I'm back from the regional water company. It inspects dams, pumping stations and pipelines from the air, and will buy by open tender together with its sister utilities. They need a waterproof industrial quadcopter, 700 mm between diagonally opposite motors. Plan for 300 a year.

The tender is pass or fail on these points:

- It carries 2 kg. With a 1 kg camera it hovers for 0.9 hours, drawing no more than 530 W.
- Ready to fly, with its battery but no payload, it weighs at most 3,870 g.
- The structure takes 30 N of lift at each motor, and a landing at three times the loaded weight, shared by both sides.
- It is rated IP54. They fly in rain and land on dusty tracks.

It has to work with what they own. Their battery is 22.2 V, 22 Ah and 2,180 g, in a case 77.5 mm wide, 87.6 high and 187 long, its two lower long edges bevelled by 10.5 mm, with a 16 mm handle at one end and a 100 A blade plug at the other. Their camera mounts clamp to two round 10 mm rails, 60 mm between centres, and hang up to 200 mm below those centres. The camera must clear the ground.

The vans have a padded well, 350 x 350 mm in plan and 400 mm deep. The aircraft travels in it. Propellers, and whatever it stands on, may go in the lid.

One person unpacks it, fits the propellers and changes the battery, in gloves and without tools. Crews rotate, so a propeller on the wrong motor must be impossible to fly, not just marked. A depot technician must be able to change a damaged motor with hand tools, without opening the body.

Our works machines and assembles small precision equipment by hand, in batches. It cannot lay up carbon cloth.

# The design

**Lift, and the weight it has to carry**

I start with the propellers, because they decide the hover. On a 700 mm diagonal, neighbouring motors stand 495 mm apart. An 18 inch propeller sweeps 457 mm and leaves 38 mm between tips. A 20 inch one would overlap its neighbour by 13 mm. A 15 inch one fits easily, but the power for a given lift rises as the diameter falls, so it would need a fifth more. I take 18 inch, in bought carbon.

My mass count comes to about 4.29 kg with the battery, an estimate until the first one is on the scales. With a 1 kg camera each rotor lifts 5.29 x 9.81 / 4 = 13 N. Over a disc of 0.164 m2 that takes 74 W of ideal power. At 55% from battery to air, the four draw 4 x 74 / 0.55, or about 540 W. The battery holds 22.2 x 22 = 488 Wh, which gives 0.9 hours with nothing left over.

With 2 kg on board, each rotor lifts 15.4 N. That is about 150 W at the shaft, or 0.36 N m at some 4,000 rpm. A flat 340 rpm/V outrunner gives 0.028 N m per ampere, so 14 A yields 0.4 N m continuously and no gearbox is needed. The controller holds the peak to 23 A, or 0.65 N m. Four motors then draw 92 A from a 100 A battery. By the same sums, a full 30 N wants 0.70 N m at about 5,600 rpm, so I expect about 28 N in practice. The structure is still sized for 30.

Each rotor runs on two 6 x 13 x 5 ball bearings on a 6 mm shaft. A circlip and shim under the lower bearing pass the lift into the motor base.

**Getting a 700 mm aircraft into a 350 mm well**

Fixed arms are out: across the motors the aircraft measures 554 mm. Arms that pull off would have the crew mating power contacts in the rain every day. Arms that swing back level along the body need 203 mm from hinge to motor plus half a pod, 232 mm in all, but the two hinges on a side are only 218 mm apart, so each pod would hit the other arm's hinge. So the arms fold straight down.

Each hinge is a clevis and a tongue in 7075 on a 3 mm steel pin, 8 mm below the arm's axis. That leaves the middle free for a 9 mm wire passage. Lift puts 30 x 0.203 = 6.1 N m on the joint. It presses the upper rims together and pulls on the pin, some 20 mm away, with about 300 N, which is 21 MPa in double shear. A hand-turned ring on an M26 x 1 thread draws the joint shut. It backs off 24.6 mm to a wire stop before the arm can fold.

The arm is an 18 x 16 carbon tube. Where it leaves the tongue it sees 30 x 165 = 5,000 N mm on a section of 215 mm3, or 23 MPa. Strength doesn't set its size; the wiring does. Three plugs lie side by side in a 12 mm circle, and a 14 x 12 tube would leave them some 0.1 mm a side. The wires' slack, wound in loose turns, fills the 16 mm bore.

The legs and the satellite mast come off by hand too, each on a flatted spigot with a threaded ring. If one is turned wrongly, the flat holds it out and the ring can't reach its thread. The mast stays on its lead, and lies on the roof for transport. The mast lifts the compass nearly 100 mm above the main battery leads.

**One body, one tunnel**

A body moulded in two halves would have some 0.7 m of seam to keep dry, running through all four arm roots. I sinter it in one piece from PA12 instead. No mould could release the arm stubs, tunnel, deck and bulkhead together, and 300 a year suits powder. The skin is 1.5 mm. Holes in the inner walls let loose powder out of the side bays. At a stub's mouth, 6.6 N m on about 890 mm3 is 7 MPa, even if the bonded clevis inside carried nothing.

The battery slides into a tunnel 79 mm wide, and every lead runs outside it. The payload's pair crosses under a hood, in the space that the battery's bevelled edge leaves. The socket floats 0.75 mm each way to find the plug. A sprung tongue in the roof drops behind the battery. The back cover presses it home, held by two toes and a captive thumb screw.

A landing at three times 6.29 kg puts 93 N on each leg. Acting 102 mm out from the flank, that is 9.5 N m. The leg socket's lower two screws take about 330 N each, or 100 MPa in M2.5. They pull on an aluminium backing plate behind a solid pillar, and ribs and cross beams spread the load to floor and deck.

The camera rails hang in four milled hooks, 234 mm above the ground. A vented belly cover goes over them when no payload is fitted.

**Keeping rain away from the current**

Controllers in the body would put about 5% of 540 W, some 27 W, into a closed nylon box. I put one under each motor instead, pressed through thermal pads against an aluminium mount in the propeller's wash. The varnished motor may run wet, in a well with drains. A closed floor separates it from the controller. Every way in from the motor or the tube is sealed: a rubber block round the three motor pins, O-rings under the motor screws, a ribbed plug on the supply wires. A white polycarbonate cover closes the pod and lets the status lamps shine through.

For a motor change, the technician removes two side screws and a clamp screw and draws off the whole pod. The wires have enough slack for their plugs to come out of the tube and be parted by hand.

**Propellers that refuse the wrong motor**

Colour alone won't do. The silver hubs drive through a dog 6.4 mm wide. The black ones use 5.8 mm with an 8 mm boss in the middle. Neither enters the other's slot, so a wrong propeller stands 5.5 mm high, and its hand screw, which engages only 5 mm, finds no thread. The clockwise hubs have left-hand threads, so all four tighten as the rotors speed up.

**Making and assembling**

The hatch, back cover, belly cover and pod covers are injection moulded, with draft on walls and ribs. The works can't do this or the sintering, so both must be ordered outside. Most metal fittings are turned or milled, in 7075 for the hinge halves and hubs and mostly 6061 elsewhere. Small seals are moulded rubber. Tubes, bearings, motor sets, autopilot and radio are bought.

The gauge board and battery socket go in first, through the tunnel. Then come the clevises with their looms, and the power board and autopilot through the hatch. Each motor and pod is built on the bench. Its plugs are mated in the open and pushed into the tube ahead of it. Legs, mast, hatch, belly cover, battery, back cover and propellers follow.

**Against the tender**

- 700 mm between motors: met, as 495 x 1.414 = 700.
- 3,870 g: missed, by about 420 g, a fifth of everything except the battery. By the same count the nylon body, motor mounts, hinge halves and leg fittings weigh some 0.8 kg together and can't lose half of that, so before release the covers, hubs, motors and wiring must be lightened with them; whether that is enough, and what it costs in stiffness and torque, has to be worked out piece by piece. The model still has all these parts at their full weight.
- 2 kg payload: not shown yet, because hovering takes an estimated 0.36 of 0.39 N m. To be tested, at a take-off mass of 6.29 kg; if the windings run too hot, the motors must grow.
- 0.9 hours at 530 W with 1 kg: missed on paper. I calculate about 540 W, which empties the battery in 0.9 hours, so a prudent crew will land earlier. Getting down to 3,870 g would help: 540 x (4.87 / 5.29)^1.5 = 477 W, which leaves about an eighth of the charge after 0.9 hours. Neither figure has the avionics' 3.5 W or the camera's supply, up to 36 W. With both in full they reach about 580 and 517 W, and the second is too close to 530 to call, so the buyer must be asked what the camera draws. The true draw is to be tested.
- 30 N at each motor: pin and tube have ample margin, at 21 and 23 MPa against hundreds. The stub's 7 MPa is a sixth of sintered PA12's strength, less heat and fatigue, which must be worked out. To be tested on the whole body, because nylon is soft: I estimate that a motor rises 2.3 mm.
- Landing at three times the weight: the screws hold on paper, at 100 of the 210 MPa that even the softest A2 steel stands. That leaves 110 for tightening. The nylon round them is to be tested.
- IP54: to be tested on the whole aircraft. Each pod's cover has a 1.5 mm hole for condensation. Left open, it would let in a 1 mm wire, which the 5 shuts out. So a stick-on vent membrane covers it, like the one under the body: 10 mm across, it overlaps the hole by (10 - 1.5) / 2 = 4.25 mm all round. The pods matter most in the test, because dew can leave them only as vapour.
- Their battery: met as drawn, with 0.75 mm each side and 0.6 mm above. That is close for sintered nylon, so each tunnel is to be gauged.
- Rails and camera: spacing met at 60 mm, and the camera hangs 34 mm clear of the ground. Their clamps are to be tried, because one rail has only 3 mm free above it at the payload's socket. If they foul, the socket must move. The belly cover must stay off when a camera is fitted.
- Van well: met in plan, at about 300 x 280 mm with propellers and legs off. The body and folded arms are 330 mm high. The mast on the roof brings that to as much as 395 of the 400 mm, so the height, and the slack in the mast's lead, are to be tried; failing that, the mast must lie beside the body, on a longer lead.
- No tools for unpacking, propellers or battery: met by design, with hand-turned rings and screws. Gloves are to be tried on the small hub screws, whose 17 mm heads may have to grow.
- Wrong propeller: met, because its screw ends 5.5 - 5 = 0.5 mm short of the thread. Both hubs take either blade, so spares must be supplied ready mounted.
- Motor change without opening the body: met, as 59 mm of slack brings the loom's plugs 15 mm out of the tube. Replacing only a controller is slower, because its wires must be drawn back through their seal.

design.py (build123d, millimetres) builds the pieces and their assembly, and ends with product, the parts list, where each made piece names the folder of its shop programs. Its other words: bodies: what moves as one, the first standing still; joins: how the copies of a body hold; joints: a tree, each at 0 in the pose drawn; stops: copies that meet at the end of a range; couples: gears, screws, belts and cables; cables: drawn only; order: each copy with the way it comes from, and how far; show: about six seconds of the product at work; limbs: a latch, tab or flap that bends as part of its piece; carries: the load of its use; yearly: how many are made in a year; spec: the ratings, loads, sizes and flows of such a product; drives: what moves each axis; tools: tool points with their payload; balances: it walks, flies, swims or balances. Part 1 of 4:

FILE: design.py
"""Waterproof industrial quadcopter, 700 mm wheelbase. The nose points to -y, and +x is the aircraft's left."""

import functools
import math

from build123d import *


def sin(degrees):
    return math.sin(math.radians(degrees))


def cos(degrees):
    return math.cos(math.radians(degrees))


def tan(degrees):
    return math.tan(math.radians(degrees))


UP = (Align.CENTER, Align.CENTER, Align.MIN)
DOWN = (Align.CENTER, Align.CENTER, Align.MAX)
SIDES = (1, -1)  # left, right

# ---- Layout
WHEELBASE = 700
MOTOR_XY = WHEELBASE / 2 * cos(45)
CORNERS = [(1, -1), (1, 1), (-1, 1), (-1, -1)]
STATIONS = ["front left", "rear left", "rear right", "front right"]
ARM_Z, ARM_SWEEP = 299, 43
BLADE_ANGLES = [47, 133, 47, 132]
CLOCKWISE, ANTICLOCKWISE = (0, 2), (1, 3)
HINGE_S = 203  # motor axis to the hinge's joint face
FOLD = 90  # the arms fold down
SKID_X, LEG_SPLAY = 154, 20
COUPLING_T = 243  # skid axis to the mouth of the leg socket
MAST_Y, MAST_Z = 100, 381

WALL = 1.5
NOSE_Y, NOSE_X, CORNER_Y, CORNER_X, WAIST_X, WAIST_Y = 139, 33, 89, 62, 52, 18
CROWN_Z, CROWN_Y, CROWN_R, CROWN_CROSS_R = 386, 7, 275, 170
SHOULDER_Z, SHOULDER_R, SHOULDER_SLOPE = 366, 304.5, 40
BELLY_Z, BELLY_X, BILGE_SLOPE = 249, 39, 35
CHIN_Z, CHIN_SLOPE = 276, 33
BROW_Z, BROW_LEAN, BROW_SPLAY, BROW_END_Z = 321, 7, 2, 329
CREASE_R, EDGE_R = 12, 2.5
STUB_S, STUB_D, STUB_TAPER, STUB_LONG, STUB_BLEND, STUB_WALL = 219.5, 26.5, 6, 80, 8, 2.4
FLOOR_Z = BELLY_Z + WALL
LINER_T, WEB_T, WEB_NOTCH = 1.2, 2, 14  # a web under each arm ties the skin to the battery's tunnel
PILLAR_W, PILLAR_TOP, PILLAR_RIB = 37, 286, 2  # takes a landing's moment from the leg to floor and deck
BEAM_W, BEAM_H, DECK_BEAM_Y = 4, 6, -7.5  # across floor and deck, from pillar to pillar
POWDER_D, POWDER_YS, POWDER_Z = 5, (42, 76), 256  # the powder leaves the side bays here
BREATHER_Y, BREATHER_HOLE, BREATHER_D, BREATHER_T = 14, 4, 10, 0.3  # lets the barometer feel the outside air

# ---- Hatch
HATCH_W, HATCH_L, HATCH_BOW, HATCH_R = 88, 158, 8, 8
HATCH_T, HATCH_PROUD, HATCH_GAP = 1.6, 1, 0.4
HATCH_SCREW_X, HATCH_SCREW_Y, HATCH_SPOT, HATCH_PAD_D, HATCH_PAD_T = 36, 69, 1.4, 7.4, 3.6
DRAFT, RIB_DRAFT = 1, 0.55  # of the three moulded covers
SKIRT_T, SKIRT_H, SKIRT_TOP = 1.35, 12, 380  # hangs inside the opening, and keeps the gasket squeezed between the screws
LEDGE_W, LEDGE_DEPTH = 5, 2.3
GASKET_W, GASKET_T, GASKET_EDGE, CORNER_BLOCK_R = 3, 2.5, 0.2, 7.5  # the gasket runs inside the screws
BOSS_D, INSERT_HOLE, INSERT_DEPTH = 7.2, 3.5, 5  # for the M2.5 inserts
M3_BOSS_D, M3_INSERT_HOLE = 8, 4

# ---- Battery bay. Its tunnel is closed all round, and every lead runs outside it.
BATTERY_W, BATTERY_H, BATTERY_FRONT, BATTERY_BACK, BATTERY_CHAMFER, BATTERY_NOSE = 77.5, 87.6, -90, 97, 10.5, 3
RUNNER_X, RUNNER_W, RUNNER_H, RUNNER_RAMP = 24, 6, 0.8, 6
BATTERY_Z = FLOOR_Z + RUNNER_H
HANDLE_Z, HANDLE_Y = 318, 113
TUNNEL_W, TUNNEL_Z, MOUTH_W, MOUTH_Z = 79, 339.5, 82, 342.5
LATCH_W, LATCH_T, LATCH_SLIT, LATCH_ROOT, LATCH_END = 36, 2.4, 1, 57, 115  # a tongue in the tunnel's roof drops behind the battery; a thumb lifts it
LATCH_PLAY, LATCH_BITE, LATCH_LIFT = 0.3, 2.2, 4
BULKHEAD_Y, BULKHEAD_T, SOCKET_Z = -100, 2.5, 283
BULKHEAD_WINDOW = (60, 26, 24)  # width, height, and how far above the socket; the gauge board and its driver pass here
SOCKET_W, SOCKET_H, SOCKET_DEEP, SOCKET_SCREW_X, POLE_X = 28, 10, 10, 21, 7
SOCKET_FLOAT, SHOULDER_D, SHOULDER_L, SOCKET_BOSS_H = 0.75, 4, 6, 8  # the socket floats on two shoulder screws
SEAM_Y, SILL_Y, LOCK_Z, LOCK_WALL, LOCK_PAD, WASHER_T = 122, 96, 350, 3.2, 4.4, 0.5
LOCK_L, LOCK_THREAD, LOCK_WAIST, LOCK_TRAVEL, LOCK_BOSS_D, LOCK_BOSS_H, RETAINER_D = 12, 4, 2.3, 5, 10, 7.6, 6  # the lock screw stays in the cover
SEAM_GAP, SEAM_GASKET_T = 1.1, 1.5  # foam on the back cover's rim
TOE_X, TOE_Y, TOE_W, TOE_T, TOE_HOLE = 35.3, 86, 6.2, 2.2, 3.7  # the cover's two toes hook over pegs on the floor
PEG_D, PEG_H, PEG_DRAFT, COVER_TILT = 3.2, 2, 6, 11
NOTCH_W, NOTCH_DROP = 38, 9  # room for the fingers on the lock screw
PAD_W, PAD_H, PAD_T, PAD_SQUEEZE, POST_RIB = 30, 10, 3, 0.9, 1.8

# ---- Deck and avionics
PLATE_T = 1.5
DECK_Z = TUNNEL_Z + WALL
DECK_WINDOW = (36, 28)  # under the power board and under the autopilot
WIRE_X, WIRE_SLOT, WIRE_SLOT_YS = 45.6, (13, 7.5), (8, 27, 46, 78)  # from the deck down into the side bays
DRIVER_Y, DRIVER_SLOT = -79, (20, 9)
POWER_Y, POWER_W, POWER_L, POWER_HOLES, POWER_LIFT, BOARD_T = -39, 60, 54, (52, 36), 4, 1.6
MOTOR_PLUG_Y, PLUG_GRIP = 9, 8
PILOT_LEAD, PAYLOAD_LEAD = (-16.2, 22.5), (16, 22.5)  # their sockets on the power board
XT30, XT30_PITCH, XT30_DEPTH = (13, 10.5, 5.4), 5, 14.1  # length, width, height; the pins of XT30PW, from the mouth
TERMINAL_X, TERMINAL_Y, TERMINAL_W, TERMINAL_H, TERMINAL_PITCH = 7, -20, 10, 6, 4.435  # two REDCUBE M4 terminals take the battery's leads
RING_LUG_W, RING_LUG_T, RING_LUG_BARREL, RING_LUG_REACH, MAIN_LEAD_D = 9, 1.2, (7, 9), 18, 6.3
BARREL_AXIS = RING_LUG_T + 0.3 - RING_LUG_BARREL[0] / 2  # from the lug's underside
SPRING_WASHER, SPRING_WASHER_H = (9, 4.3, 1), 1.15  # DIN 6796 M4, as fitted; it is 1.3 high when free
MAIN_LEAD_Z = DECK_Z + POWER_LIFT + BOARD_T + TERMINAL_H + BARREL_AXIS
LUG_SADDLE_Y = POWER_Y + TERMINAL_Y - RING_LUG_REACH + RING_LUG_BARREL[1] / 2  # its two grooves keep the lugs from turning
LEAD_SADDLE_Y, LEAD_SADDLE_L, LEAD_SADDLE_DROP, SADDLE_W, LUG_PLAY = -82, 8, 2, 24, 0.4  # the battery's leads are tied down on it
TIE_W, TIE_T, TIE_HEAD, TIE_SLOT_W, TIE_SLOT_H = 3.6, 1.2, (6.4, 6.2, 4.6), 4.8, 2.6
GAUGE_PLUG, GAUGE_PLUG_Z = (4, 6.8, 7), MAIN_LEAD_Z + 4.2  # height, width and length of each half; the pair lies in a cradle over the lugs
CRADLE_L, CRADLE_WALL, CRADLE_LIP, CRADLE_PLAY = 6, 1, 0.4, 0.1
TRAY_Y, TRAY_W, TRAY_L, TRAY_HOLES, TRAY_LIFT = 28, 70, 62, (58, 48), 3
INSERT_FLOOR = 0.9  # under the screws in the deck, over the battery
GROMMET_HOLE, GROMMET_D, GROMMET_FLANGE, SPACER_D = 6, 9, 1.5, 4.2
AUTOPILOT, RADIO = (39, 54, 17.5), (32, 13, 7)
PORT, PORT_Z, PORT_PITCH, PLUG_L = (10, 3.5, 4.4), 6, 16, 5.7  # the autopilot's JST-GH sockets: width, depth, height
TAPE_T = 1

# ---- Charge gauge and power button on the chin
GAUGE_Y = -126
WINDOW_L, WINDOW_W, WINDOW_LOBE, WINDOW_T = 50, 8, 14, 1
LAMP_XS, LAMP_D, BUTTON_X, BUTTON_D, BUTTON_HOLE = (-17, -10, -3, 4), 4, 14.5, 11, 8
GAUGE_DEPTH, GAUGE_L, GAUGE_W, GAUGE_SCREW_X, GAUGE_POST_D, GAUGE_LEAD = 7, 56, 19, 24.5, 5.4, (-10, -5.8)
PIPE_BOSS_W, PIPE_BOSS_H = 7, 3.5  # the light pipes are bonded in it
SWITCH_X, SWITCH_Y, SWITCH_HOLE, SWITCH_DEEP = 17, 102, 7.4, 10

# ---- Belly. Its cover carries nothing, and is left off when a payload hangs on the rails.
BELLY_PROFILE = [(-92, BELLY_Z), (-79, 222), (-62, 222), (-50, 215), (44, 215), (70, BELLY_Z)]
BELLY_TOP_W, BELLY_DRAFT, BELLY_WALL, BELLY_EDGE_R = 80, 5, 1.3, 3
BELLY_VENT = (-50, 240, 30, 5, 14)  # y, z, length, width, slant
BELLY_LEDGE, BELLY_LEDGE_PROUD = (-43, 234, 34, 1.2, 7), 0.8  # runs under each vent
LIP_X, LIP_EDGE_X, BELLY_LIP_YS = 39.5, 43.2, (-86, 58)  # a lip lies along each bilge
BELLY_SCREWS = [(s * 29, y) for s in SIDES for y in (-70, 46)]
BELLY_BOSS_H, BELLY_WELL_D = 6, 5.6
AERIAL_X, AERIAL_Y, AERIAL_Z, AERIAL_D, AERIAL_L, AERIAL_FOOT_D, AERIAL_FOOT_H = 44, 64, 245, 2.6, 10, 5, 13
RAIL_D, RAIL_X, RAIL_Z, RAIL_Y, RAIL_L, HOOK_SPAN = 10, 30, 234, -5, 90, 74
HOOK_T, HOOK_D, HOOK_DROP, HOOK_FOOT_T, HOOK_SCREW_X = 7, 14, 11, 4, 12
HOOK_SLIT, HOOK_LUG_W, HOOK_LUG_DROP, HOOK_GROOVE = 1.7, 9, 9, 1  # a screw across the slit clamps the rail
OUTLET, OUTLET_X, OUTLET_Y, DUCT_X, DUCT_W = (13, 13.5, 5.4), 14, -27, 33.6, 6  # the payload's socket is potted in a pocket

# ---- Arm hinge: z runs outward from the joint face and x points down. Profiles are (diameter, z).
TUBE_D, TUBE_WALL = 18, 1
GLUE, CLAMP_PLAY, BUSH_PLAY = 0.2, 0.1, 0.06  # on the diameter; the tubes are ground to 0.05
PIN_X, PIN_D, PIN_L, KNUCKLE_R, KNUCKLE_W, KNUCKLE_PLAY = 8, 3, 14, 3, 6, 0.1
NOSE_D, WIRE_BORE, SHOULDER_X, KNUCKLE_ROOT_R = 24.7, 9, 3, 1.7
BUSH_BORE, BUSH_L, MOUNT_BUSH_L = 8, 5, 9  # lines each wire bore; the plugs pass one after the other
ARM_WIRES = [(1.6, -1, 3), (-1.6, -1, 3), (0, 2, 2)]  # across, up and diameter of the supply pair and the signal lead
WIRE_SEAL_D, WIRE_SEAL_H, WIRE_SEAL_T, WIRE_SEAL_SPREAD, WIRE_GRIP = 20.7, 6, 2.5, 2.2, 0.85  # a cup on the loom shuts the way from the tube into the shell
STEP = NOSE_D / 2 - PIN_X  # the two rims meet at a right angle: the fold's stop
ARM_THREAD, SPIGOT_D, SPIGOT_BORE, SPIGOT_L, SPIGOT_PLAY = 26, 22, 20, 34, 0.4  # M26 x 1
COLLAR_Z = HINGE_S - STUB_S
CLEVIS_END = COLLAR_Z - SPIGOT_L
ROOT_PIN_Z, ROOT_PIN_D, ROOT_PIN_L = COLLAR_Z - 16, 3, 6  # from below, it clocks the bonded clevis and holds it in its stub
CLEVIS_OUT = [(SPIGOT_D - 0.6, CLEVIS_END), (SPIGOT_D, CLEVIS_END + 0.5), (SPIGOT_D, COLLAR_Z), (28, COLLAR_Z), (28, -15.1), (ARM_THREAD, -15.1), (ARM_THREAD, -6.1), (NOSE_D, -5.45), (NOSE_D, KNUCKLE_R)]
CLEVIS_IN = [(SPIGOT_BORE + 0.5, CLEVIS_END), (SPIGOT_BORE, CLEVIS_END + 0.3), (SPIGOT_BORE, -6), (WIRE_BORE, -6), (WIRE_BORE, KNUCKLE_R)]
WIRE_SEAL_Z = CLEVIS_END + 1
CLEVIS_GROOVE = (24, -15.1, 2.5)  # diameter, z, width: thread relief and seat of the greased O-ring 24 x 1.5
PIN_SPOT_D = 4.4
SLEEVE_D, TONGUE_END, TUBE_START = 21, 37.5, 10
TUBE_PEG_Z, TUBE_PEG_D, TUBE_PEG_L, TUBE_PEG_HOLE = 25, 2.5, 4, 2.6  # two pins clock the tube in its bond
TONGUE_OUT = [(NOSE_D, -KNUCKLE_R), (NOSE_D, 6.2), (SLEEVE_D, 8.05), (SLEEVE_D, TONGUE_END - 0.4), (SLEEVE_D - 0.8, TONGUE_END)]
TONGUE_IN = [(WIRE_BORE, -KNUCKLE_R), (WIRE_BORE, 6), (16, 6), (16, TUBE_START), (TUBE_D + GLUE, TUBE_START), (TUBE_D + GLUE, TONGUE_END - 0.3), (TUBE_D + GLUE + 0.6, TONGUE_END)]
RING_D, RING_MOUTH, RING_END = 29.5, -14.8, 11
STOP_WIRE = 0.8
STOP_GROOVE = (SLEEVE_D - STOP_WIRE, 35.6, STOP_WIRE)  # a wire ring keeps the unscrewed ring on the sleeve
RING_TRAVEL = STOP_GROOVE[1] - RING_END
ARM_RING_OUT = [(RING_D - 0.8, RING_MOUTH), (RING_D, RING_MOUTH + 0.4), (RING_D, RING_END - 2), (RING_D - 4, RING_END)]
ARM_RING_IN = [(27.2, RING_MOUTH), (26.6, RING_MOUTH + 0.4), (26.6, -12.5), (ARM_THREAD, -12.2), (ARM_THREAD, -3.3), (NOSE_D + 0.1, -3.3), (NOSE_D + 0.1, 6.15), (SLEEVE_D + 0.2, 7.95), (SLEEVE_D + 0.2, RING_END)]
ARM_RING_RELIEF = (ARM_THREAD + 0.2, -5.3, 2)

# ---- Motor pod: z from the arm's axis, x outward along the arm
POD_D, MOUNT_TOP, MOUNT_BOTTOM = 59, 10.5, -2
MOUNT_SLEEVE_D, MOUNT_END, MOUNT_COLLAR_D, MOUNT_COLLAR_L = 20.6, -65, 22, 7
NECK_X, NECK_FLARE_D, NECK_FLARE_X, TUBE_END = -38, 28, -25, -41
LUG_D, LUG_W, LUG_Z = MOUNT_COLLAR_L, 6, -15.8
SLIT_W, SAW_D, SAW_END = 0.8, 40, (-56, -26)  # the slit ends in the saw's arc about this point
LUG_X = MOUNT_END + MOUNT_COLLAR_L / 2
SIDE_BOSS_X, SIDE_BOSS_D, SIDE_BOSS_Y = -50, 9, 12
TUBE_DRAIN_X, TUBE_DRAIN_D = -47, 2  # empties the tube through the clamp's slit
SEAT_Z, SEAT_D, WELL_D, WELL_Z, WELL_R = 4.5, 34, 56.5, 0.4, 2.1
UNDER_D, UNDER_Z = 54, -0.6
DRAIN_D, DRAIN_ANGLE = 2, 143  # one on each side of the neck empties the well
GUTTER_W, GUTTER_L, GUTTER_ANGLE = 3.4, 20, 105  # one to each side empties the pocket under the motor's shaft into the well
PASSAGE_Z, CHIMNEY_X, CHIMNEY_W, ISLAND_Z = 3.2, -16.2, 13, 8.5  # the supply comes down inside a chimney that stands in the well
PASSAGE_SEAL_D, PASSAGE_SEAL_L, PASSAGE_SEAL_SPREAD = 11, 4, 1.3  # a plug on the pigtail shuts the way from the tube; the tube's end keeps it in
PASSAGE_RIB_GRIP, PASSAGE_RIB_W, MOUNT_BUSH_Z = 0.6, 0.8, PASSAGE_SEAL_L + 1  # it seals by one rib, and has room to bulge before the bush
SUPPLY_X, SUPPLY_Y, THROTTLE_X = -20.3, 2.3, -23.7  # where the pigtail meets the speed controller
LEAD_ROOM, LEAD_WINDOW_X, LEAD_WINDOW_Z = 3, (SUPPLY_X + THROTTLE_X) / 2, 6  # LEAD_ROOM: from the middle of a pad to the metal
LINER_WALL, LINER_GRIP, LINER_NOTCH_W, LINER_SILL_Z = 1, 0.15, 7.4, -0.3  # a rubber collar lines the chimney
MOTOR_PCD, PILOT_D, MOTOR_HEAD_D, MOTOR_HEAD_Z, MOTOR_SCREW_HOLE = 25, 16, 6.4, 2.5, 3.2
SCREW_SEAL_CORD, SCREW_SEAL_GROOVE = 0.8, (5, 0.6)  # each motor screw has an O-ring in a groove under its head
CAP_SCREW_Y, CAP_BOSS_D, CAP_THREAD_Z, CAP_CORE_Z = 20.5, 6, 4, 5
BULLET_D, BULLET_OUT, BULLET_L = 3, 3.8, 6  # 3 mm bullet contacts
PHASE_R, PHASE_SPREAD, PHASE_WINDOW_W, PHASE_ISLAND_W, PHASE_TOP = 21.5, 15, 6, 21, 3  # the motor's three pins pass the floor in a rubber seal
SEAL_GRIP, PHASE_FLANGE_W = 0.3, 8
CARRIER_Z, CARRIER_T, CARRIER_W, CARRIER_SPIGOT_W = SEAT_Z + 0.1, 2, 8, 5.6  # holds the pins on the motor; its spigot clocks the motor in the mount
CARRIER_ROOT_X, CARRIER_ROOT_W, CARRIER_ROOT_R = 10, 10, 2  # bonded in a pocket under the motor's flange
PIN_WAIST = (2.4, PHASE_TOP + 1.2, 1.2)  # diameter, z, width: the carrier is moulded round it
TURRET_D, TURRET_Z, TURRET_H = 3.8, CARRIER_Z + CARRIER_T, 1.6  # a coil's lead is soldered round each pin's turret
ESC_D, THERMAL, THERMAL_X = 51, (10, 34, 1), 11.5
ESC_BOSS_D, ESC_BOSS_H = 5, 0.8  # the board is screwed down on two bosses, with the pads and the seal's flange squeezed by a fifth
ESC_TOP = UNDER_Z - ESC_BOSS_H
PIGTAIL_X, PIGTAIL_PLUG, PIGTAIL_SPREAD, HOLDER_L = -85, (4.4, 4, 7), 1.8, 5  # its plugs lie in a foam holder in the tube; width, height and length of each half
CAP_D, CAP_BOTTOM, CAP_WALL, CAP_ROUND, CAP_WELL_D = 56.5, -14, 1.5, 6, 5.2
CAP_RIM_Z = MOUNT_BOTTOM - SEAM_GAP
LIMITER_D, LIMITER_L, WEEP_D = 3.8, 2, 1.5  # the screws clamp the board through steel sleeves, not through the cover
CAP_SEAT_Z = ESC_TOP - BOARD_T - LIMITER_L

# ---- Motor, 24 slots and 28 poles
BEARING = (6, 13, 5)  # 686
BEARING_ZS = (3, 11.8)
TOWER_D, TOWER_TOP, FLANGE_D, FLANGE_TOP, STACK_Z, STACK_H = 16, 16.8, 31, 8.5, 11, 7
BASE_OUT = [(PILOT_D - 0.65, 3), (PILOT_D - 0.05, 3.3), (PILOT_D - 0.05, SEAT_Z), (FLANGE_D, SEAT_Z), (FLANGE_D, FLANGE_TOP), (19, FLANGE_TOP), (19, STACK_Z), (TOWER_D - 0.04, STACK_Z), (TOWER_D - 0.04, TOWER_TOP - 0.3), (TOWER_D - 0.64, TOWER_TOP)]
BEARING_SEAT, BEARING_SHOULDER = BEARING[1] - 0.015, 11.4  # N7
BASE_IN = [(13.6, 3), (BEARING_SEAT, 3.3), (BEARING_SEAT, 8), (BEARING_SHOULDER, 8), (BEARING_SHOULDER, 11.8), (BEARING_SEAT, 11.8), (BEARING_SEAT, TOWER_TOP - 0.3), (13.6, TOWER_TOP)]
STATOR_D, SLOTS, POLES, AIR_GAP, MAGNET_T, YOKE_D = 50.4, 24, 28, 0.3, 1.7, 57
COIL_IN, COIL_OUT, COIL_W, COIL_OVER, TOOTH_W = 15, 22.8, 3.6, 2, 1.8
BELL_BOTTOM, BELL_TOP, BELL_CHAMFER, BELL_WALL, YOKE_H = 11, 22.5, 2.5, 1.3, 7.5
SHAFT_D, SHAFT_PRESS, SHAFT_HEAD_D, SHAFT_HEAD_Z, SHAFT_TOP, SHAFT_END = 6, 0.03, 7, 21.5, 24, 0.8
BELL_OUT = [(POD_D - 0.4, BELL_BOTTOM), (POD_D, BELL_BOTTOM + 0.2), (POD_D, BELL_TOP - BELL_CHAMFER), (POD_D - 2 * BELL_CHAMFER, BELL_TOP)]
BELL_BOSS_D, BELL_BOSS_Z, BELL_NOSE_D, BELL_LEDGE_D, HEAD_ROOM_D = 17, 17.4, 8, 55.6, 7.5
BELL_STEP_D, BELL_STEP_Z = 53, 19.8  # keeps the full wall behind the chamfer
BELL_SECTION = [(SHAFT_D, TOWER_TOP), (BELL_NOSE_D, TOWER_TOP), (BELL_NOSE_D, BELL_BOSS_Z), (BELL_BOSS_D, BELL_BOSS_Z), (BELL_BOSS_D, BELL_TOP - BELL_WALL), (BELL_STEP_D, BELL_TOP - BELL_WALL), (BELL_STEP_D, BELL_STEP_Z), (BELL_LEDGE_D, BELL_STEP_Z), (BELL_LEDGE_D, BELL_BOTTOM + YOKE_H), (YOKE_D + 0.05, BELL_BOTTOM + YOKE_H), (YOKE_D + 0.05, BELL_BOTTOM)]
VENTS, VENT_R, VENT_W, VENT_SPAN, VENT_FLOOR = 6, 27.7, 1.7, 38, 19.6
SHIM_T, CLIP_T, CLIP_GROOVE_D = 0.5, 0.7, 5.7
CLIP_Z = BEARING_ZS[0] - SHIM_T - CLIP_T
SHAFT_OUT = [(SHAFT_D - 0.6, SHAFT_END), (SHAFT_D, SHAFT_END + 0.3), (SHAFT_D, TOWER_TOP + 0.2), (SHAFT_D + SHAFT_PRESS, TOWER_TOP + 0.5), (SHAFT_D + SHAFT_PRESS, SHAFT_HEAD_Z), (SHAFT_HEAD_D, SHAFT_HEAD_Z), (SHAFT_HEAD_D, SHAFT_TOP - 0.3), (SHAFT_HEAD_D - 0.6, SHAFT_TOP)]
SHAFT_GROOVE = (CLIP_GROOVE_D, CLIP_Z - 0.1, 0.8)  # DIN 471 6 x 0.7

# ---- Quick-release hub: 4 mm pilot, holes 12 apart
HUB_D, HUB_PCD, BARREL_TOP, BARREL_FLOOR = 19, 12, 36.5, 26
DOG_H, DOG_PLAY, HUB_WINDOW_W = 5.5, 0.1, 5.9  # deeper than the star screw engages, so that it finds no thread until the dog is home
# A propeller fits only a motor of its own hand: the silver dog is too wide for a black barrel, and the black dog's boss for a silver one
BLACK_DOG_W, SILVER_DOG_W, DOG_BOSS_D, DOG_BOSS_ROOT_R, DOG_BOSS_ROOM = 5.8, 6.4, 8, 2.1, 9
SLOT_H = DOG_H + 0.2
# The black hubs turn clockwise and have a left-hand thread, so that every star screw tightens as its rotor speeds up
BARREL_OUT = [(HUB_D - 0.6, BELL_TOP), (HUB_D, BELL_TOP + 0.3), (HUB_D, BARREL_TOP - 0.3), (HUB_D - 0.6, BARREL_TOP)]
BARREL_IN = [(SHAFT_HEAD_D + 0.05, BELL_TOP), (SHAFT_HEAD_D + 0.05, SHAFT_TOP + 0.3), (4, SHAFT_TOP + 0.3), (4, BARREL_TOP)]
PROP_SEAT_Z, PROP_HUB_D, PROP_HUB_T, PROP_PILOT = 41, 22, 3.5, 4.1
PROP_Z = PROP_SEAT_Z + PROP_HUB_T / 2
CAP_PLATE_Z, CAP_PLATE_D, CAP_PLATE_T = PROP_SEAT_Z + PROP_HUB_T, 18, 1.5
POST_Z = CAP_PLATE_Z + CAP_PLATE_T
PROP_SEAT_OUT = [(HUB_D - 0.6, BARREL_TOP - DOG_H), (HUB_D, BARREL_TOP - DOG_H + 0.3), (HUB_D, PROP_SEAT_Z - 0.3), (HUB_D - 0.6, PROP_SEAT_Z)]
CAP_PLATE_OUT = [(CAP_PLATE_D, CAP_PLATE_Z), (CAP_PLATE_D, POST_Z - 0.5), (CAP_PLATE_D - 1, POST_Z)]
STAR_D, STAR_Z, STAR_T, STAR_ARM_W, STAR_ROOT_R, STAR_TIP, POST_D = 17, 54, 2.5, 3, 2.5, 25.8, 6
STAR_OUT = [(3.1, STAR_TIP), (4, STAR_TIP + 0.45), (4, POST_Z), (POST_D, POST_Z), (POST_D, STAR_Z), (STAR_D + 0.4, STAR_Z), (STAR_D + 0.4, STAR_Z + STAR_T)]
STAR_RELIEF, STAR_PITCH, STAR_DIMPLE_D, STAR_DIMPLE_H = (3.1, 35, 1.5), 0.7, 2.5, 1.5
PELLET_D, PELLET_L, PELLET_Z, PELLET_END = 1.6, 1.6, 28.3, 1.85  # a nylon pellet in the thread locks the star screw

# ---- Propeller, 18 x 6.1 inch: radius, y and z of the leading edge, y and z of the trailing edge, thickness
BLADE = [(4, 8.5, 0, -8.5, 0, 3.2), (13, 9, 0, -9, 0, 3.2), (22, 10, 0.4, -10.4, -0.9, 3.1), (32, 11.3, 1.2, -13.5, -2.8, 3), (45, 12.6, 2, -20.5, -6, 2.9),
         (59, 13.5, 2.5, -27, -8.6, 2.8), (76, 14, 2.7, -28.5, -8.8, 2.7), (105, 13.7, 2.6, -25, -6, 2.4), (140, 12.6, 2.3, -20.5, -3.5, 2.1),
         (175, 11, 2, -16.3, -1.8, 1.8), (200, 9.4, 1.8, -13.6, -1, 1.5), (214, 8, 1.9, -12, -0.4, 1.3), (223, 5.5, 2.5, -10.3, 0.9, 1.2), (228.5, 0.5, 3.6, -7.5, 2.9, 1.1)]
CAMBER, TRAILING_T = 0.035, 0.8

# ---- Legs: z runs up the leg from the socket's mouth
LEG_D, LEG_THREAD, LEG_BORE, LEG_FLAT, HORN_H, KEY_PLAY = 15, 19, 12, 6.6, 2.5, 0.1  # M19 x 1
SOCKET_FLANGE_T, SOCKET_FLANGE_W, SOCKET_TOP_Z, SOCKET_HEAD = 3, 32, 280, 27
SOCKET_SLOPE = 38
LEG_KEY, LEG_KEY_R, LEG_KEY_L = 5, 2.1, 16  # a flat on the whole spigot: a leg that is turned wrongly stays clear of the thread
LEG_SCREW_Z, LEG_SCREWS = 271.5, (25.4, 10)
BACKING_W, BACKING_H, BACKING_T, BACKING_DEPTH = 32, 18, 3.42, 7.7  # the four screws draw it against the pillar
SOCKET_OUT = [(LEG_THREAD - 1.3, -HORN_H), (LEG_THREAD, 0.65 - HORN_H), (LEG_THREAD, SOCKET_HEAD)]
SOCKET_RELIEF = (17.5, 8, 1.5)  # also the seat of the O-ring 17.5 x 1, whose drag locks the ring
LEG_PLUG_OUT = [(11.8, -25), (LEG_D - 2 - GLUE, -24.5), (LEG_D - 2 - GLUE, -3), (17.7, -3), (17.7, 0), (LEG_BORE - 0.05, 0), (LEG_BORE - 0.05, LEG_KEY_L - 1.2), (LEG_BORE - 2.45, LEG_KEY_L)]
LEG_PLUG_BORE = 7
LEG_RING_OUT = [(19.5, -6), (21.5, -5), (21.5, 9.4), (20.7, 9.8)]
LEG_RING_IN = [(LEG_D + 0.2, -6), (LEG_D + 0.2, -3), (LEG_THREAD, -3), (LEG_THREAD, 7.7), (LEG_THREAD + 0.15, 7.8), (LEG_THREAD + 0.15, 9.5), (LEG_THREAD + 0.7, 9.8)]
LEG_RING_RELIEF = (LEG_THREAD + 0.2, -3, 2)
LEG_BAND = (18.5, -16.2, 10)  # diameter, z, length
LEG_TRAVEL = 18
TEE_D, TEE_H, TEE_FLOOR, TEE_BARREL_D, TEE_BARREL_L = 17.5, 27, 7, 18.5, 19
TEE_LUG_Y, TEE_LUG_Z, TEE_LUG_D, TEE_SAW_END = -11.8, 23, 6, (-23, 27)
SKID_D, SKID_L, FOAM_D, FOAM_L = 10, 304, 20, 147

# ---- Mast: z from the base's mouth
MAST_D, MAST_THREAD, MAST_SEAT, MAST_FOOT, MAST_SPIGOT_D = 7, 12, -8.5, -17, 9  # M12 x 1
MAST_KEY, MAST_KEY_R, MAST_KEY_L = 2.8, 1.3, 9  # the same key as on the legs sets the compass's heading
MAST_BASE_OUT = [(MAST_SPIGOT_D - 0.8, MAST_FOOT), (MAST_SPIGOT_D, MAST_FOOT + 0.4), (MAST_SPIGOT_D, MAST_SEAT), (14, MAST_SEAT), (14, -7.5), (MAST_THREAD, -7.5), (MAST_THREAD, -0.6), (MAST_THREAD - 1.2, 0)]
MAST_BASE_BORE, MAST_BASE_BUSH_L = 5, 7.5
MAST_BASE_RELIEF = (10.5, -7.5, 1.5)  # also the seat of the O-ring 10.5 x 1
MAST_PLUG_END, MAST_BORE, MAST_TUBE_Z = -MAST_KEY_L, 4, 3
MAST_PLUG_OUT = [(MAST_D - 1.45, MAST_PLUG_END), (MAST_D - 0.05, MAST_PLUG_END + 0.7), (MAST_D - 0.05, 0), (10.7, 0), (10.7, 2.5), (8.6, 2.5), (8.6, 13.5)]
MAST_PLUG_IN = [(MAST_BORE, MAST_PLUG_END), (MAST_BORE, MAST_TUBE_Z), (MAST_D + GLUE, MAST_TUBE_Z), (MAST_D + GLUE, 13.5)]
MAST_RING_OUT = [(13.9, -7.3), (14.5, -7), (14.5, 4), (12, 5.5)]
MAST_RING_IN = [(MAST_THREAD + 0.6, -7.3), (MAST_THREAD + 0.15, -7.05), (MAST_THREAD + 0.15, -5.8), (MAST_THREAD, -5.7), (MAST_THREAD, 2.5), (8.8, 2.5), (8.8, 5.5)]
MAST_RING_RELIEF = (MAST_THREAD + 0.2, 0.5, 2)
MAST_BAND = (10.2, 5.4, 8.1)  # it bears on the ring, and sheds the rain
MAST_TRAVEL, MAST_TUBE_L = 11, 59
PLATFORM_TOP = 66.5
PLATFORM_OUT = [(8.5, 47), (9, 47.3), (9, 59), (14, 62.5), (32, 65.3), (32, PLATFORM_TOP)]
PLATFORM_IN = [(MAST_D + GLUE, 47), (MAST_D + GLUE, MAST_TUBE_Z + MAST_TUBE_L), (5, MAST_TUBE_Z + MAST_TUBE_L), (5, PLATFORM_TOP)]
RECEIVER_D, RECEIVER_H = 66, 14
RECEIVER_LAMP = (11, 8, 5)  # a window on each side: reach from the rim, width, lowest point

# ---- Frames of the arms, hinges, rotors, legs and fittings
ARMS = [Location((sx * MOTOR_XY, sy * MOTOR_XY, ARM_Z), (0, 0, sy * (ARM_SWEEP if sx > 0 else 180 - ARM_SWEEP))) for sx, sy in CORNERS]
HINGES = [arm * Pos(-HINGE_S, 0, 0) * Rot(0, 90, 0) for arm in ARMS]
ROTORS = [Location((sx * MOTOR_XY, sy * MOTOR_XY, ARM_Z), (0, 0, angle)) for (sx, sy), angle in zip(CORNERS, BLADE_ANGLES)]
TEES = [Location((side * SKID_X, 0, FOAM_D / 2), (0, -side * LEG_SPLAY, 0)) for side in SIDES]
FLANKS = [Rot(0, 0, 0), Rot(0, 0, 180)]
COUPLING = TEES[0] * Pos(0, 0, COUPLING_T)
COUPLINGS = [flank * COUPLING for flank in FLANKS]
LEG_PAD = Plane((WAIST_X, 0, LEG_SCREW_Z), x_dir=(0, 1, 0), z_dir=(1, 0, 0))
SOCKET_PAD = Plane(COUPLING.inverse() * LEG_PAD.location)
MAST = Pos(0, MAST_Y, MAST_Z)
CHIN = Plane((0, GAUGE_Y, CHIN_Z - (NOSE_Y + GAUGE_Y) * tan(CHIN_SLOPE)), x_dir=(1, 0, 0), z_dir=(0, -sin(CHIN_SLOPE), -cos(CHIN_SLOPE)))
BULKHEAD = Plane((0, BULKHEAD_Y, SOCKET_Z), x_dir=(-1, 0, 0), z_dir=(0, 1, 0))
LOCK = Plane((0, SEAM_Y, LOCK_Z), x_dir=(-1, 0, 0), z_dir=(0, 1, 0))
POWER = Pos(0, POWER_Y, DECK_Z + POWER_LIFT)
TRAY = Pos(0, TRAY_Y, DECK_Z + TRAY_LIFT + GROMMET_FLANGE)
HOOK_YS = [RAIL_Y + end * HOOK_SPAN / 2 for end in SIDES]
HOOKS = [Location((side * RAIL_X, y, RAIL_Z), (90, 90 - 90 * side, 0)) for side in SIDES for y in HOOK_YS]
AERIALS = [Location((side * AERIAL_X, AERIAL_Y, AERIAL_Z), (0, 0, 90 - 90 * side)) for side in SIDES]
GAUGE_POSTS = [CHIN.offset(-GAUGE_DEPTH).location * Pos(side * GAUGE_SCREW_X, 0) for side in SIDES]
CONNECTOR_SCREWS = [(side * SOCKET_SCREW_X, 0) for side in SIDES]
PHASES = [(PHASE_R * cos(k * PHASE_SPREAD), PHASE_R * sin(k * PHASE_SPREAD)) for k in (-1, 0, 1)]


def grid(across, along, y=0):
    """The four corners of a hole pattern."""
    return [(sx * across / 2, y + sy * along / 2) for sx, sy in CORNERS]


def circle_of(diameter, count, start=0):
    return [(diameter / 2 * cos(start + 360 * k / count), diameter / 2 * sin(start + 360 * k / count)) for k in range(count)]


def half_section(outside, inside=None):
    """The section of a turned piece, from its outer and inner profile."""
    inside = inside or [(0, outside[0][1]), (0, outside[-1][1])]
    with BuildSketch(Plane.XZ) as section:
        with BuildLine():
            Polyline(*[(d / 2, z) for d, z in [*outside, *reversed(inside)]], close=True)
        make_face()
    return section.sketch


def groove_section(groove, open_to):
    d, z, width = groove
    return half_section([(d, z), (d, z + width)], [(open_to, z), (open_to, z + width)])


def bored(d, outside):
    return [(d, outside[0][1]), (d, outside[-1][1])]


def keyed(d, flat, corner):
    """A round with a flat toward +y."""
    with BuildSketch() as section:
        Circle(d / 2)
        with Locations((0, flat)):
            Rectangle(d, d, align=(Align.CENTER, Align.MIN), mode=Mode.SUBTRACT)
        fillet(section.vertices().group_by(Axis.Y)[-1], corner)
    return section.sketch


def tapered(sketch, length, draft=RIB_DRAFT):
    """A prism that narrows along its sketch's normal."""
    with BuildPart() as prism:
        extrude(sketch, length, taper=draft)
    return prism.part


# ======== Shell and covers
@functools.cache
def roof(inset=0.0):
    """A block with the crown and the two shoulders as its top, drawn in from the skin by inset."""
    reach = CORNER_X + 10
    with BuildPart() as block:
        with Locations((0, 0, BELLY_Z)):
            Box(2 * reach - 2, 2 * NOSE_Y + 20, CROWN_Z - BELLY_Z + 10, align=UP)
        with BuildSketch(Plane((0, CROWN_Y, CROWN_Z - CROWN_R))):  # crown
            with BuildLine():
                edge = CROWN_R - CROWN_CROSS_R + math.sqrt((CROWN_CROSS_R - inset) ** 2 - reach**2)
                RadiusArc((-reach, edge), (reach, edge), CROWN_CROSS_R - inset)
                Polyline((reach, edge), (reach, 0), (-reach, 0), (-reach, edge))
            make_face()
        revolve(axis=Axis((0, CROWN_Y, CROWN_Z - CROWN_R), (1, 0, 0)), revolution_arc=180, mode=Mode.INTERSECT)
        with BuildSketch(Plane((0, CROWN_Y, SHOULDER_Z - SHOULDER_R))):  # shoulders
            low, high = (SHOULDER_R - inset / cos(SHOULDER_SLOPE) + (WAIST_X - x) * tan(SHOULDER_SLOPE) for x in (reach, 10))
            Polygon((-reach, 0), (reach, 0), (reach, low), (10, high), (-10, high), (-reach, low), align=None)
        revolve(axis=Axis((0, CROWN_Y, SHOULDER_Z - SHOULDER_R), (1, 0, 0)), revolution_arc=180, mode=Mode.INTERSECT)
        crown, shoulders = block.faces().filter_by(GeomType.REVOLUTION).edges(), block.faces().filter_by(GeomType.CONE).edges()
        fillet([e for e in crown if e in shoulders], CREASE_R - inset)
    return block.part


@functools.cache
def hull(inset=0.0):
    """The faceted body."""
    with BuildPart() as body:
        with BuildSketch(Plane.XY.offset(BELLY_Z + inset)):  # waisted plan
            with BuildLine():
                for s in SIDES:
                    Polyline((-s * CORNER_X, -s * CORNER_Y), (-s * NOSE_X, -s * NOSE_Y), (s * NOSE_X, -s * NOSE_Y), (s * CORNER_X, -s * CORNER_Y))
                    Line((s * WAIST_X, -WAIST_Y), (s * WAIST_X, WAIST_Y))
                    for end in SIDES:
                        TangentArc((s * WAIST_X, end * WAIST_Y), (s * CORNER_X, end * CORNER_Y), tangent=(0, end))
            make_face()
            if inset:
                offset(amount=-inset, kind=Kind.INTERSECTION)
        extrude(amount=CROWN_Z - BELLY_Z + 5, dir=(0, 0, 1))
        add(roof(inset), mode=Mode.INTERSECT)
        lean = Vector(0, sin(BROW_LEAN), cos(BROW_LEAN))
        facet = math.degrees(math.atan2(NOSE_Y - CORNER_Y, CORNER_X - NOSE_X))
        split(bisect_by=Plane((0, inset - NOSE_Y, BROW_Z), z_dir=lean.cross(Vector(1, 0, 0))))  # brow
        for side in SIDES:
            start = Vector(side * (NOSE_X - inset * tan(facet / 2)), inset - NOSE_Y, BROW_Z)
            along = Vector(side * (CORNER_X - NOSE_X), NOSE_Y - CORNER_Y, BROW_END_Z - BROW_Z)
            split(bisect_by=Plane(start, z_dir=along.cross(lean - Vector(side * sin(BROW_SPLAY), 0, 0)) * -side))
        for side in SIDES:  # bilges, chin and tail
            split(bisect_by=Plane((side * BELLY_X, 0, BELLY_Z), z_dir=(-side * sin(BILGE_SLOPE), 0, cos(BILGE_SLOPE))).offset(inset))
            split(bisect_by=Plane((0, side * NOSE_Y, CHIN_Z), z_dir=(0, -side * sin(CHIN_SLOPE), cos(CHIN_SLOPE))).offset(inset))
    return body.part


def creases(solid):
    """The edges at which two faces meet at an angle, short of a square one."""
    faces = [(face, face.edges()) for face in solid.faces()]
    normals = {edge: [face.normal_at(edge @ 0.5) for face, rim in faces if edge in rim] for edge in solid.edges()}
    return [edge for edge, pair in normals.items() if len(pair) == 2 and 1 < pair[0].get_angle(pair[1]) < 85]


def stub(hinge, inset, length):
    """The cone of an arm stub."""
    with BuildPart() as cone:
        tip = STUB_D / 2 - inset
        with Locations(hinge * Pos(0, 0, COLLAR_Z)):
            Cone(tip + length * tan(STUB_TAPER), tip, length, align=DOWN)
    return cone.part


@functools.cache
def skin(inset=0.0):
    """The body with its edges rounded and the four arm stubs blended in."""
    stub_inset = inset * STUB_WALL / WALL
    with BuildPart() as body:
        add(hull(inset))
        fillet(creases(body.part), EDGE_R - inset)
        add([stub(hinge, stub_inset, STUB_LONG) for hinge in HINGES])
        stubs = body.faces().filter_by(GeomType.CONE).filter_by(lambda f: abs(f.center().X) > CORNER_X)
        fillet([e for e in stubs.edges() if e.geom_type not in (GeomType.CIRCLE, GeomType.LINE)], STUB_BLEND + stub_inset)
    return body.part


def tunnel_plan(grow=0.0, front=BULKHEAD_Y):
    """The battery's way, flared from the sill to the mouth."""
    half, mouth = TUNNEL_W / 2 + grow, MOUTH_W / 2 + grow
    right = [(half, front), (half, SILL_Y), (mouth, SEAM_Y)] if front < SILL_Y else [(half, front), (mouth, SEAM_Y + front - SILL_Y)]
    with BuildSketch(Plane.XY.offset(BELLY_Z - 1)) as plan:
        Polygon(*right, *[(-x, y) for x, y in reversed(right)], align=None)
    return plan.sketch


def under_roof(lift=0.0, front=BULKHEAD_Y):
    """All that lies under the tunnel's roof, which rises to the mouth."""
    with BuildPart() as block:
        with BuildSketch(Plane.YZ):
            Polygon((front, BELLY_Z), (SEAM_Y, BELLY_Z), (SEAM_Y, MOUTH_Z + lift), (SILL_Y, TUNNEL_Z + lift), (front, TUNNEL_Z + lift), align=None)
        extrude(amount=CORNER_X + 5, both=True)
    return block.part


def duct_hood(inset):
    """Covers the payload's lead where it crosses the tunnel's corner, under the battery's chamfer."""
    x, leg = TUNNEL_W / 2 + LINER_T + 0.5, BATTERY_CHAMFER + LINER_T + 0.5 - inset / cos(45)
    with BuildPart() as hood:
        with BuildSketch(Plane.XZ.offset(-OUTLET_Y)):
            Polygon((x - leg, FLOOR_Z), (x, FLOOR_Z), (x, FLOOR_Z + leg), align=None)
        extrude(amount=OUTLET[1] / 2 + 0.25 + LINER_T - inset, both=True)
    return hood.part

def latch():
    """The tongue with its hook; the long ramp leads the battery in, and takes the thumb."""
    face, tip = BATTERY_BACK + LATCH_PLAY, BATTERY_Z + BATTERY_H - LATCH_BITE
    with BuildPart() as tongue:
        with BuildSketch(Plane.YZ):
            Polygon((LATCH_ROOT - 6, TUNNEL_Z), (face, TUNNEL_Z), (face, tip), (face + 1, tip), (LATCH_END, MOUTH_Z), (LATCH_END, MOUTH_Z + LATCH_T),
                    (face + 6, TUNNEL_Z + LATCH_T), (LATCH_ROOT - 6, TUNNEL_Z + LATCH_T), align=None)
        extrude(amount=LATCH_W / 2, both=True)
    return tongue.part


def inner_frame():
    """The tunnel with deck and bulkhead, the arms' seats and webs, and the legs' pillars, before they are trimmed to the skin."""
    with BuildPart() as tunnel:
        extrude(tunnel_plan(), CROWN_Z - BELLY_Z, dir=(0, 0, 1))
        add(under_roof(), mode=Mode.INTERSECT)
    with BuildPart() as frame:
        add(under_roof(WALL, BULKHEAD_Y - BULKHEAD_T))  # deck and bulkhead
        add(under_roof(), mode=Mode.SUBTRACT)
        with BuildPart():
            extrude(tunnel_plan(LINER_T), CROWN_Z - BELLY_Z, dir=(0, 0, 1))
            with Locations(*[hinge * Pos(0, 0, CLEVIS_END) for hinge in HINGES]):
                Box(2 * (ARM_Z - BELLY_Z), WEB_T, 2 * SPIGOT_L)
            with Locations(*[(side * WAIST_X, 0, BELLY_Z) for side in SIDES]):
                Box(2 * WAIST_X - TUNNEL_W, PILLAR_W, PILLAR_TOP - BELLY_Z, align=UP)
                with GridLocations(1, (PILLAR_W - PILLAR_RIB) / 2, 1, 3):
                    Box(2 * WAIST_X - TUNNEL_W, PILLAR_RIB, DECK_Z - BELLY_Z, align=UP)
            add(under_roof(), mode=Mode.INTERSECT)
        add([stub(hinge, STUB_WALL / 3, SPIGOT_L) for hinge in HINGES])
        with Locations(*AERIALS):
            Cylinder(AERIAL_FOOT_D / 2 + WALL, AERIAL_FOOT_H, align=UP)
        with Locations(LOCK.location * Pos(0, MOUTH_Z - LOCK_Z)):  # the wall above the mouth, with the pad of the lock screw
            Box(2 * CORNER_X, 40, WALL, align=(Align.CENTER, Align.MIN, Align.MAX))
            Box(M3_BOSS_D + 1, 40, LOCK_PAD, align=(Align.CENTER, Align.MIN, Align.MAX))
        add(tunnel.part, mode=Mode.SUBTRACT)
        add(duct_hood(0))
        with Locations(*GAUGE_POSTS):
            Cylinder(GAUGE_POST_D / 2, GAUGE_DEPTH, align=UP)
        with BuildSketch(CHIN):
            SlotCenterPoint(((LAMP_XS[0] + LAMP_XS[-1]) / 2, 0), (LAMP_XS[-1], 0), PIPE_BOSS_W)
        extrude(amount=-PIPE_BOSS_H)
    return frame.part


def tie_loop(grow=0.0):
    """The way of the cable tie: over the battery's two leads, and under their saddle."""
    low, r = DECK_Z + TIE_SLOT_H, MAIN_LEAD_D / 2 + grow
    with BuildSketch(Plane.XZ.offset(-LEAD_SADDLE_Y)) as loop:
        with Locations((0, low - grow)):
            RectangleRounded(2 * (TERMINAL_X + r), MAIN_LEAD_Z + r - low + grow, r, align=(Align.CENTER, Align.MIN))
    return loop.sketch


def lead_saddles():
    """The saddles of the lugs and of their leads, and the cradle whose two sprung walls hold the gauge's plugs."""
    (barrel_d, barrel_l), (plug_h, plug_w, _) = RING_LUG_BARREL, GAUGE_PLUG
    inner, lip, catch = plug_w / 2, plug_w / 2 - CRADLE_LIP, GAUGE_PLUG_Z + plug_h + CRADLE_PLAY
    with BuildPart() as saddles:
        with Locations((0, LEAD_SADDLE_Y, DECK_Z)):
            Box(SADDLE_W, LEAD_SADDLE_L, MAIN_LEAD_Z - LEAD_SADDLE_DROP - DECK_Z, align=UP)
            Box(SADDLE_W, TIE_SLOT_W, MAIN_LEAD_Z - DECK_Z, align=UP, mode=Mode.SUBTRACT)
        extrude(tie_loop(), TIE_SLOT_W / 2, both=True)
        split(bisect_by=Plane.XY.offset(MAIN_LEAD_Z - LEAD_SADDLE_DROP), keep=Keep.BOTTOM)
        with Locations((0, LUG_SADDLE_Y, DECK_Z)):
            Box(SADDLE_W, barrel_l, MAIN_LEAD_Z - DECK_Z, align=UP)
            Box(CRADLE_L, plug_w - 2 * CRADLE_WALL, GAUGE_PLUG_Z - DECK_Z, align=UP)
        for y, d, length in ((LUG_SADDLE_Y, barrel_d + LUG_PLAY, barrel_l), (LEAD_SADDLE_Y, MAIN_LEAD_D, LEAD_SADDLE_L)):
            with Locations(*[Location((side * TERMINAL_X, y, MAIN_LEAD_Z), (90, 0, 0)) for side in SIDES]):
                Cylinder(d / 2, length, mode=Mode.SUBTRACT)
        with BuildSketch(Plane((0, LUG_SADDLE_Y, 0), x_dir=(0, 1, 0), z_dir=(1, 0, 0))):
            Polygon((inner, MAIN_LEAD_Z), (inner + CRADLE_WALL, MAIN_LEAD_Z), (inner + CRADLE_WALL, catch + 1.3), (inner + 0.2, catch + 1.3), (lip, catch + 0.3), (lip, catch), (inner, catch), align=None)
            mirror(about=Plane.YZ)
        extrude(amount=CRADLE_L / 2, both=True)
    return saddles.part


def deck_fittings():
    with BuildPart() as fittings:
        with Locations((0, 0, DECK_Z)):
            with Locations(*grid(*POWER_HOLES, POWER_Y)):
                Cylinder(M3_BOSS_D / 2, POWER_LIFT, align=UP)
            with Locations(*grid(*TRAY_HOLES, TRAY_Y)):
                Cylinder(GROMMET_D / 2, TRAY_LIFT, align=UP)
            with Locations((0, DECK_BEAM_Y)):
                Box(TUNNEL_W + 2 * LINER_T, BEAM_W, BEAM_H, align=UP)
        with Locations(BULKHEAD), Locations(*CONNECTOR_SCREWS):
            Cylinder(M3_BOSS_D / 2, SOCKET_BOSS_H, align=DOWN)
    return fittings.part


def floor_fittings():
    """The battery's runners and the back cover's pegs; under the floor, the seats of the hooks, the payload's socket and the cover."""
    pad_h, (_, outlet_w, outlet_h) = BELLY_Z - RAIL_Z - HOOK_DROP + HOOK_GROOVE, OUTLET
    with BuildPart() as fittings:
        with BuildSketch(*[Plane.YZ.offset(side * RUNNER_X) for side in SIDES]):
            end = SILL_Y - 0.5
            Polygon((BATTERY_FRONT, FLOOR_Z), (end, FLOOR_Z), (end - RUNNER_RAMP, BATTERY_Z), (BATTERY_FRONT, BATTERY_Z), align=None)
        extrude(amount=RUNNER_W / 2, both=True)
        with Locations(*[(side * TOE_X, TOE_Y, FLOOR_Z) for side in SIDES]):
            Cone(PEG_D / 2, PEG_D / 2 - PEG_H * tan(PEG_DRAFT), PEG_H, align=UP)
        with Locations((0, 0, BELLY_Z)):
            Box(2 * BELLY_X - 4, BEAM_W, BEAM_H, align=DOWN)
            with Locations(*[(0, y) for y in HOOK_YS]):
                Box(2 * BELLY_X - 4, HOOK_T + 3.5, pad_h, align=DOWN)
            with Locations(*BELLY_SCREWS):
                Cylinder(BOSS_D / 2, BELLY_BOSS_H, align=DOWN)
            with Locations((OUTLET_X, OUTLET_Y)):
                Box(DUCT_X + DUCT_W / 2 + 1 - OUTLET_X, outlet_w + 0.5 + 2 * LINER_T, outlet_h + 0.5 + LINER_T, align=(Align.MIN, Align.CENTER, Align.MAX))
    return fittings.part


def roof_fittings():
    """The hatch's ledge and screw bosses, and the seat of the mast."""
    with BuildPart() as fittings:
        with Locations(*hatch_screws(HATCH_PAD_T + WALL)):
            Cylinder(HATCH_PAD_D / 2 + HATCH_GAP + LINER_T, 10, align=UP)
        add(roof(LEDGE_DEPTH + WALL / 2), mode=Mode.INTERSECT)
        add(roof_layer(WALL / 2, LEDGE_DEPTH + WALL, 2))
        with Locations(*hatch_screws(HATCH_PAD_T + 1)):
            Cylinder(BOSS_D / 2, INSERT_DEPTH + WALL - 1, align=DOWN)
        with Locations(MAST * Pos(0, 0, MAST_FOOT)):
            Cylinder(MAST_BASE_OUT[3][0] / 2, MAST_SEAT - MAST_FOOT, align=UP)
    return fittings.part


def inner_openings():
    """Ways for leads, powder and tools through the frame."""
    width, height, above = BULKHEAD_WINDOW
    with BuildPart() as openings:
        with BuildSketch(Plane.XY.offset(TUNNEL_Z)):
            with Locations((0, POWER_Y), (0, TRAY_Y)):
                RectangleRounded(*DECK_WINDOW, 6)
            with Locations(*[(sx * WIRE_X, sy * y) for sx, sy in CORNERS for y in WIRE_SLOT_YS]):
                SlotOverall(*WIRE_SLOT, rotation=90)
            with Locations(*[(side * GAUGE_SCREW_X, DRIVER_Y) for side in SIDES]):
                SlotOverall(*DRIVER_SLOT, rotation=90)
            with Locations((0, LATCH_ROOT)):
                Rectangle(LATCH_W + 2 * LATCH_SLIT, LATCH_END + LATCH_SLIT - LATCH_ROOT, align=(Align.CENTER, Align.MIN))
        extrude(amount=MOUTH_Z + WALL - TUNNEL_Z)
        with BuildSketch(Plane.YZ):
            with Locations(*[(end * y, POWDER_Z) for end in SIDES for y in POWDER_YS], *[(end * WIRE_SLOT_YS[0], PILLAR_TOP + POWDER_D) for end in SIDES]):
                Circle(POWDER_D / 2)
        extrude(amount=TUNNEL_W / 2 + LINER_T + 0.1, both=True)
        with BuildSketch(BULKHEAD):
            RectangleRounded(SOCKET_W + 2 * SOCKET_FLOAT + 0.5, SOCKET_H + 2 * SOCKET_FLOAT + 0.5, 2)
            with Locations((0, above)):
                RectangleRounded(width, height, 5)
        extrude(amount=-BULKHEAD_T)
        with Locations(*[hinge * Pos(0, 0, CLEVIS_END) for hinge in HINGES]):
            Cylinder(SPIGOT_D / 2 - 0.5, WEB_NOTCH, align=DOWN)
        add(duct_hood(LINER_T))
    return openings.part


def shell_holes():
    """Seats of inserts, screws and fittings."""
    _, outlet_w, outlet_h = OUTLET
    with BuildPart() as holes:
        with Locations(*[hinge * Pos(0, 0, COLLAR_Z + 1) for hinge in HINGES]):
            Cylinder((SPIGOT_D + SPIGOT_PLAY) / 2, SPIGOT_L + 1.5, align=DOWN)
        with Locations(*[hinge * Location((0, 0, ROOT_PIN_Z), (0, 90, 0)) for hinge in HINGES]):
            Cylinder(ROOT_PIN_D / 2 + 0.05, STUB_D, align=UP)
        with Locations(*[flank * LEG_PAD.offset(-BACKING_DEPTH).location for flank in FLANKS]):
            Box(BACKING_W + 0.6, BACKING_H + 0.6, WAIST_X - TUNNEL_W / 2, align=DOWN)
            with Locations(*grid(*LEG_SCREWS)):
                Cylinder(1.45, BACKING_DEPTH, align=UP)
        with Locations(*hatch_screws(HATCH_PAD_T)):
            Cylinder(HATCH_PAD_D / 2 + HATCH_GAP, 8, align=UP)
            Cylinder(INSERT_HOLE / 2, INSERT_DEPTH, align=DOWN)
        with Locations(*[(x, y, BELLY_Z) for x, y in BELLY_SCREWS]):
            Cylinder(INSERT_HOLE / 2, BELLY_BOSS_H, align=DOWN)
        with Locations(*[(x, y, TUNNEL_Z + INSERT_FLOOR) for x, y in grid(*POWER_HOLES, POWER_Y) + grid(*TRAY_HOLES, TRAY_Y)]):
            Cylinder(M3_INSERT_HOLE / 2, WALL + POWER_LIFT, align=UP)
        with Locations(LOCK.location, *[BULKHEAD.location * Pos(x, y) for x, y in CONNECTOR_SCREWS]):
            Cylinder(M3_INSERT_HOLE / 2, SOCKET_BOSS_H, align=DOWN)
        with Locations(*[hook * Location((-HOOK_SCREW_X, HOOK_DROP, 0), (-90, 0, 0)) for hook in HOOKS]):  # a groove clocks each hook
            Cylinder(M3_INSERT_HOLE / 2, INSERT_DEPTH - 0.4, align=UP)
            with Locations((-5, 0)):
                Box(RAIL_X, HOOK_T + 0.4, HOOK_GROOVE, align=(Align.MIN, Align.CENTER, Align.MAX))
        with Locations((OUTLET_X, OUTLET_Y, BELLY_Z)):
            Box(DUCT_X + DUCT_W / 2 - OUTLET_X, outlet_w + 0.5, outlet_h + 0.5, align=(Align.MIN, Align.CENTER, Align.MAX))
        with Locations((DUCT_X, OUTLET_Y, BELLY_Z)):
            Box(DUCT_W, outlet_w + 0.5, WALL, align=UP)
        with Locations((0, BREATHER_Y, BELLY_Z)):
            Cylinder(BREATHER_HOLE / 2, WALL, align=UP)
        with Locations(*AERIALS):
            Cylinder(AERIAL_FOOT_D / 2 + 0.1, AERIAL_FOOT_H, align=UP)
        with Locations(MAST * Pos(0, 0, MAST_FOOT)):
            Cylinder((MAST_SPIGOT_D + GLUE) / 2, -MAST_FOOT, align=UP)
        with Locations(on_roof(SWITCH_X, SWITCH_Y)):
            Cylinder(SWITCH_HOLE / 2, 4 * WALL)
        with Locations(*GAUGE_POSTS):
            Cylinder(0.85, GAUGE_DEPTH - WALL, align=UP)
        with Locations(CHIN):
            with Locations(*[(x, 0) for x in LAMP_XS]):
                Cylinder(LAMP_D / 2, 2 * PIPE_BOSS_H)
            with Locations((BUTTON_X, 0)):
                Cylinder(BUTTON_HOLE / 2, 4 * WALL)
    return holes.part


def make_shell():
    with BuildPart() as frame:
        add(inner_frame())
        add(inner_openings(), mode=Mode.SUBTRACT)
    with BuildPart() as shell:
        add(skin())
        with BuildPart(mode=Mode.SUBTRACT):
            add(skin(WALL))
            add(frame.part, mode=Mode.SUBTRACT)
        add([latch(), deck_fittings(), floor_fittings(), roof_fittings()])
        add([roof_layer(None, LEDGE_DEPTH, HATCH_GAP), opening_prism(), tail_region(), shell_holes()], mode=Mode.SUBTRACT)
        add(lead_saddles())
    return shell.part


def hatch_prism(grow):
    with BuildPart() as prism:
        with BuildSketch(Plane.XY.offset(DECK_Z + 8)) as outline:
            with BuildLine():
                for end in SIDES:
                    x, y = end * HATCH_W / 2, end * HATCH_L / 2
                    ThreePointArc((-x, y), (0, y + end * HATCH_BOW), (x, y))
                    Line((x, y), (x, -y))
            make_face()
            fillet(outline.vertices(), HATCH_R)
            if grow:
                offset(amount=grow)
        extrude(amount=CROWN_Z - DECK_Z)
    return prism.part
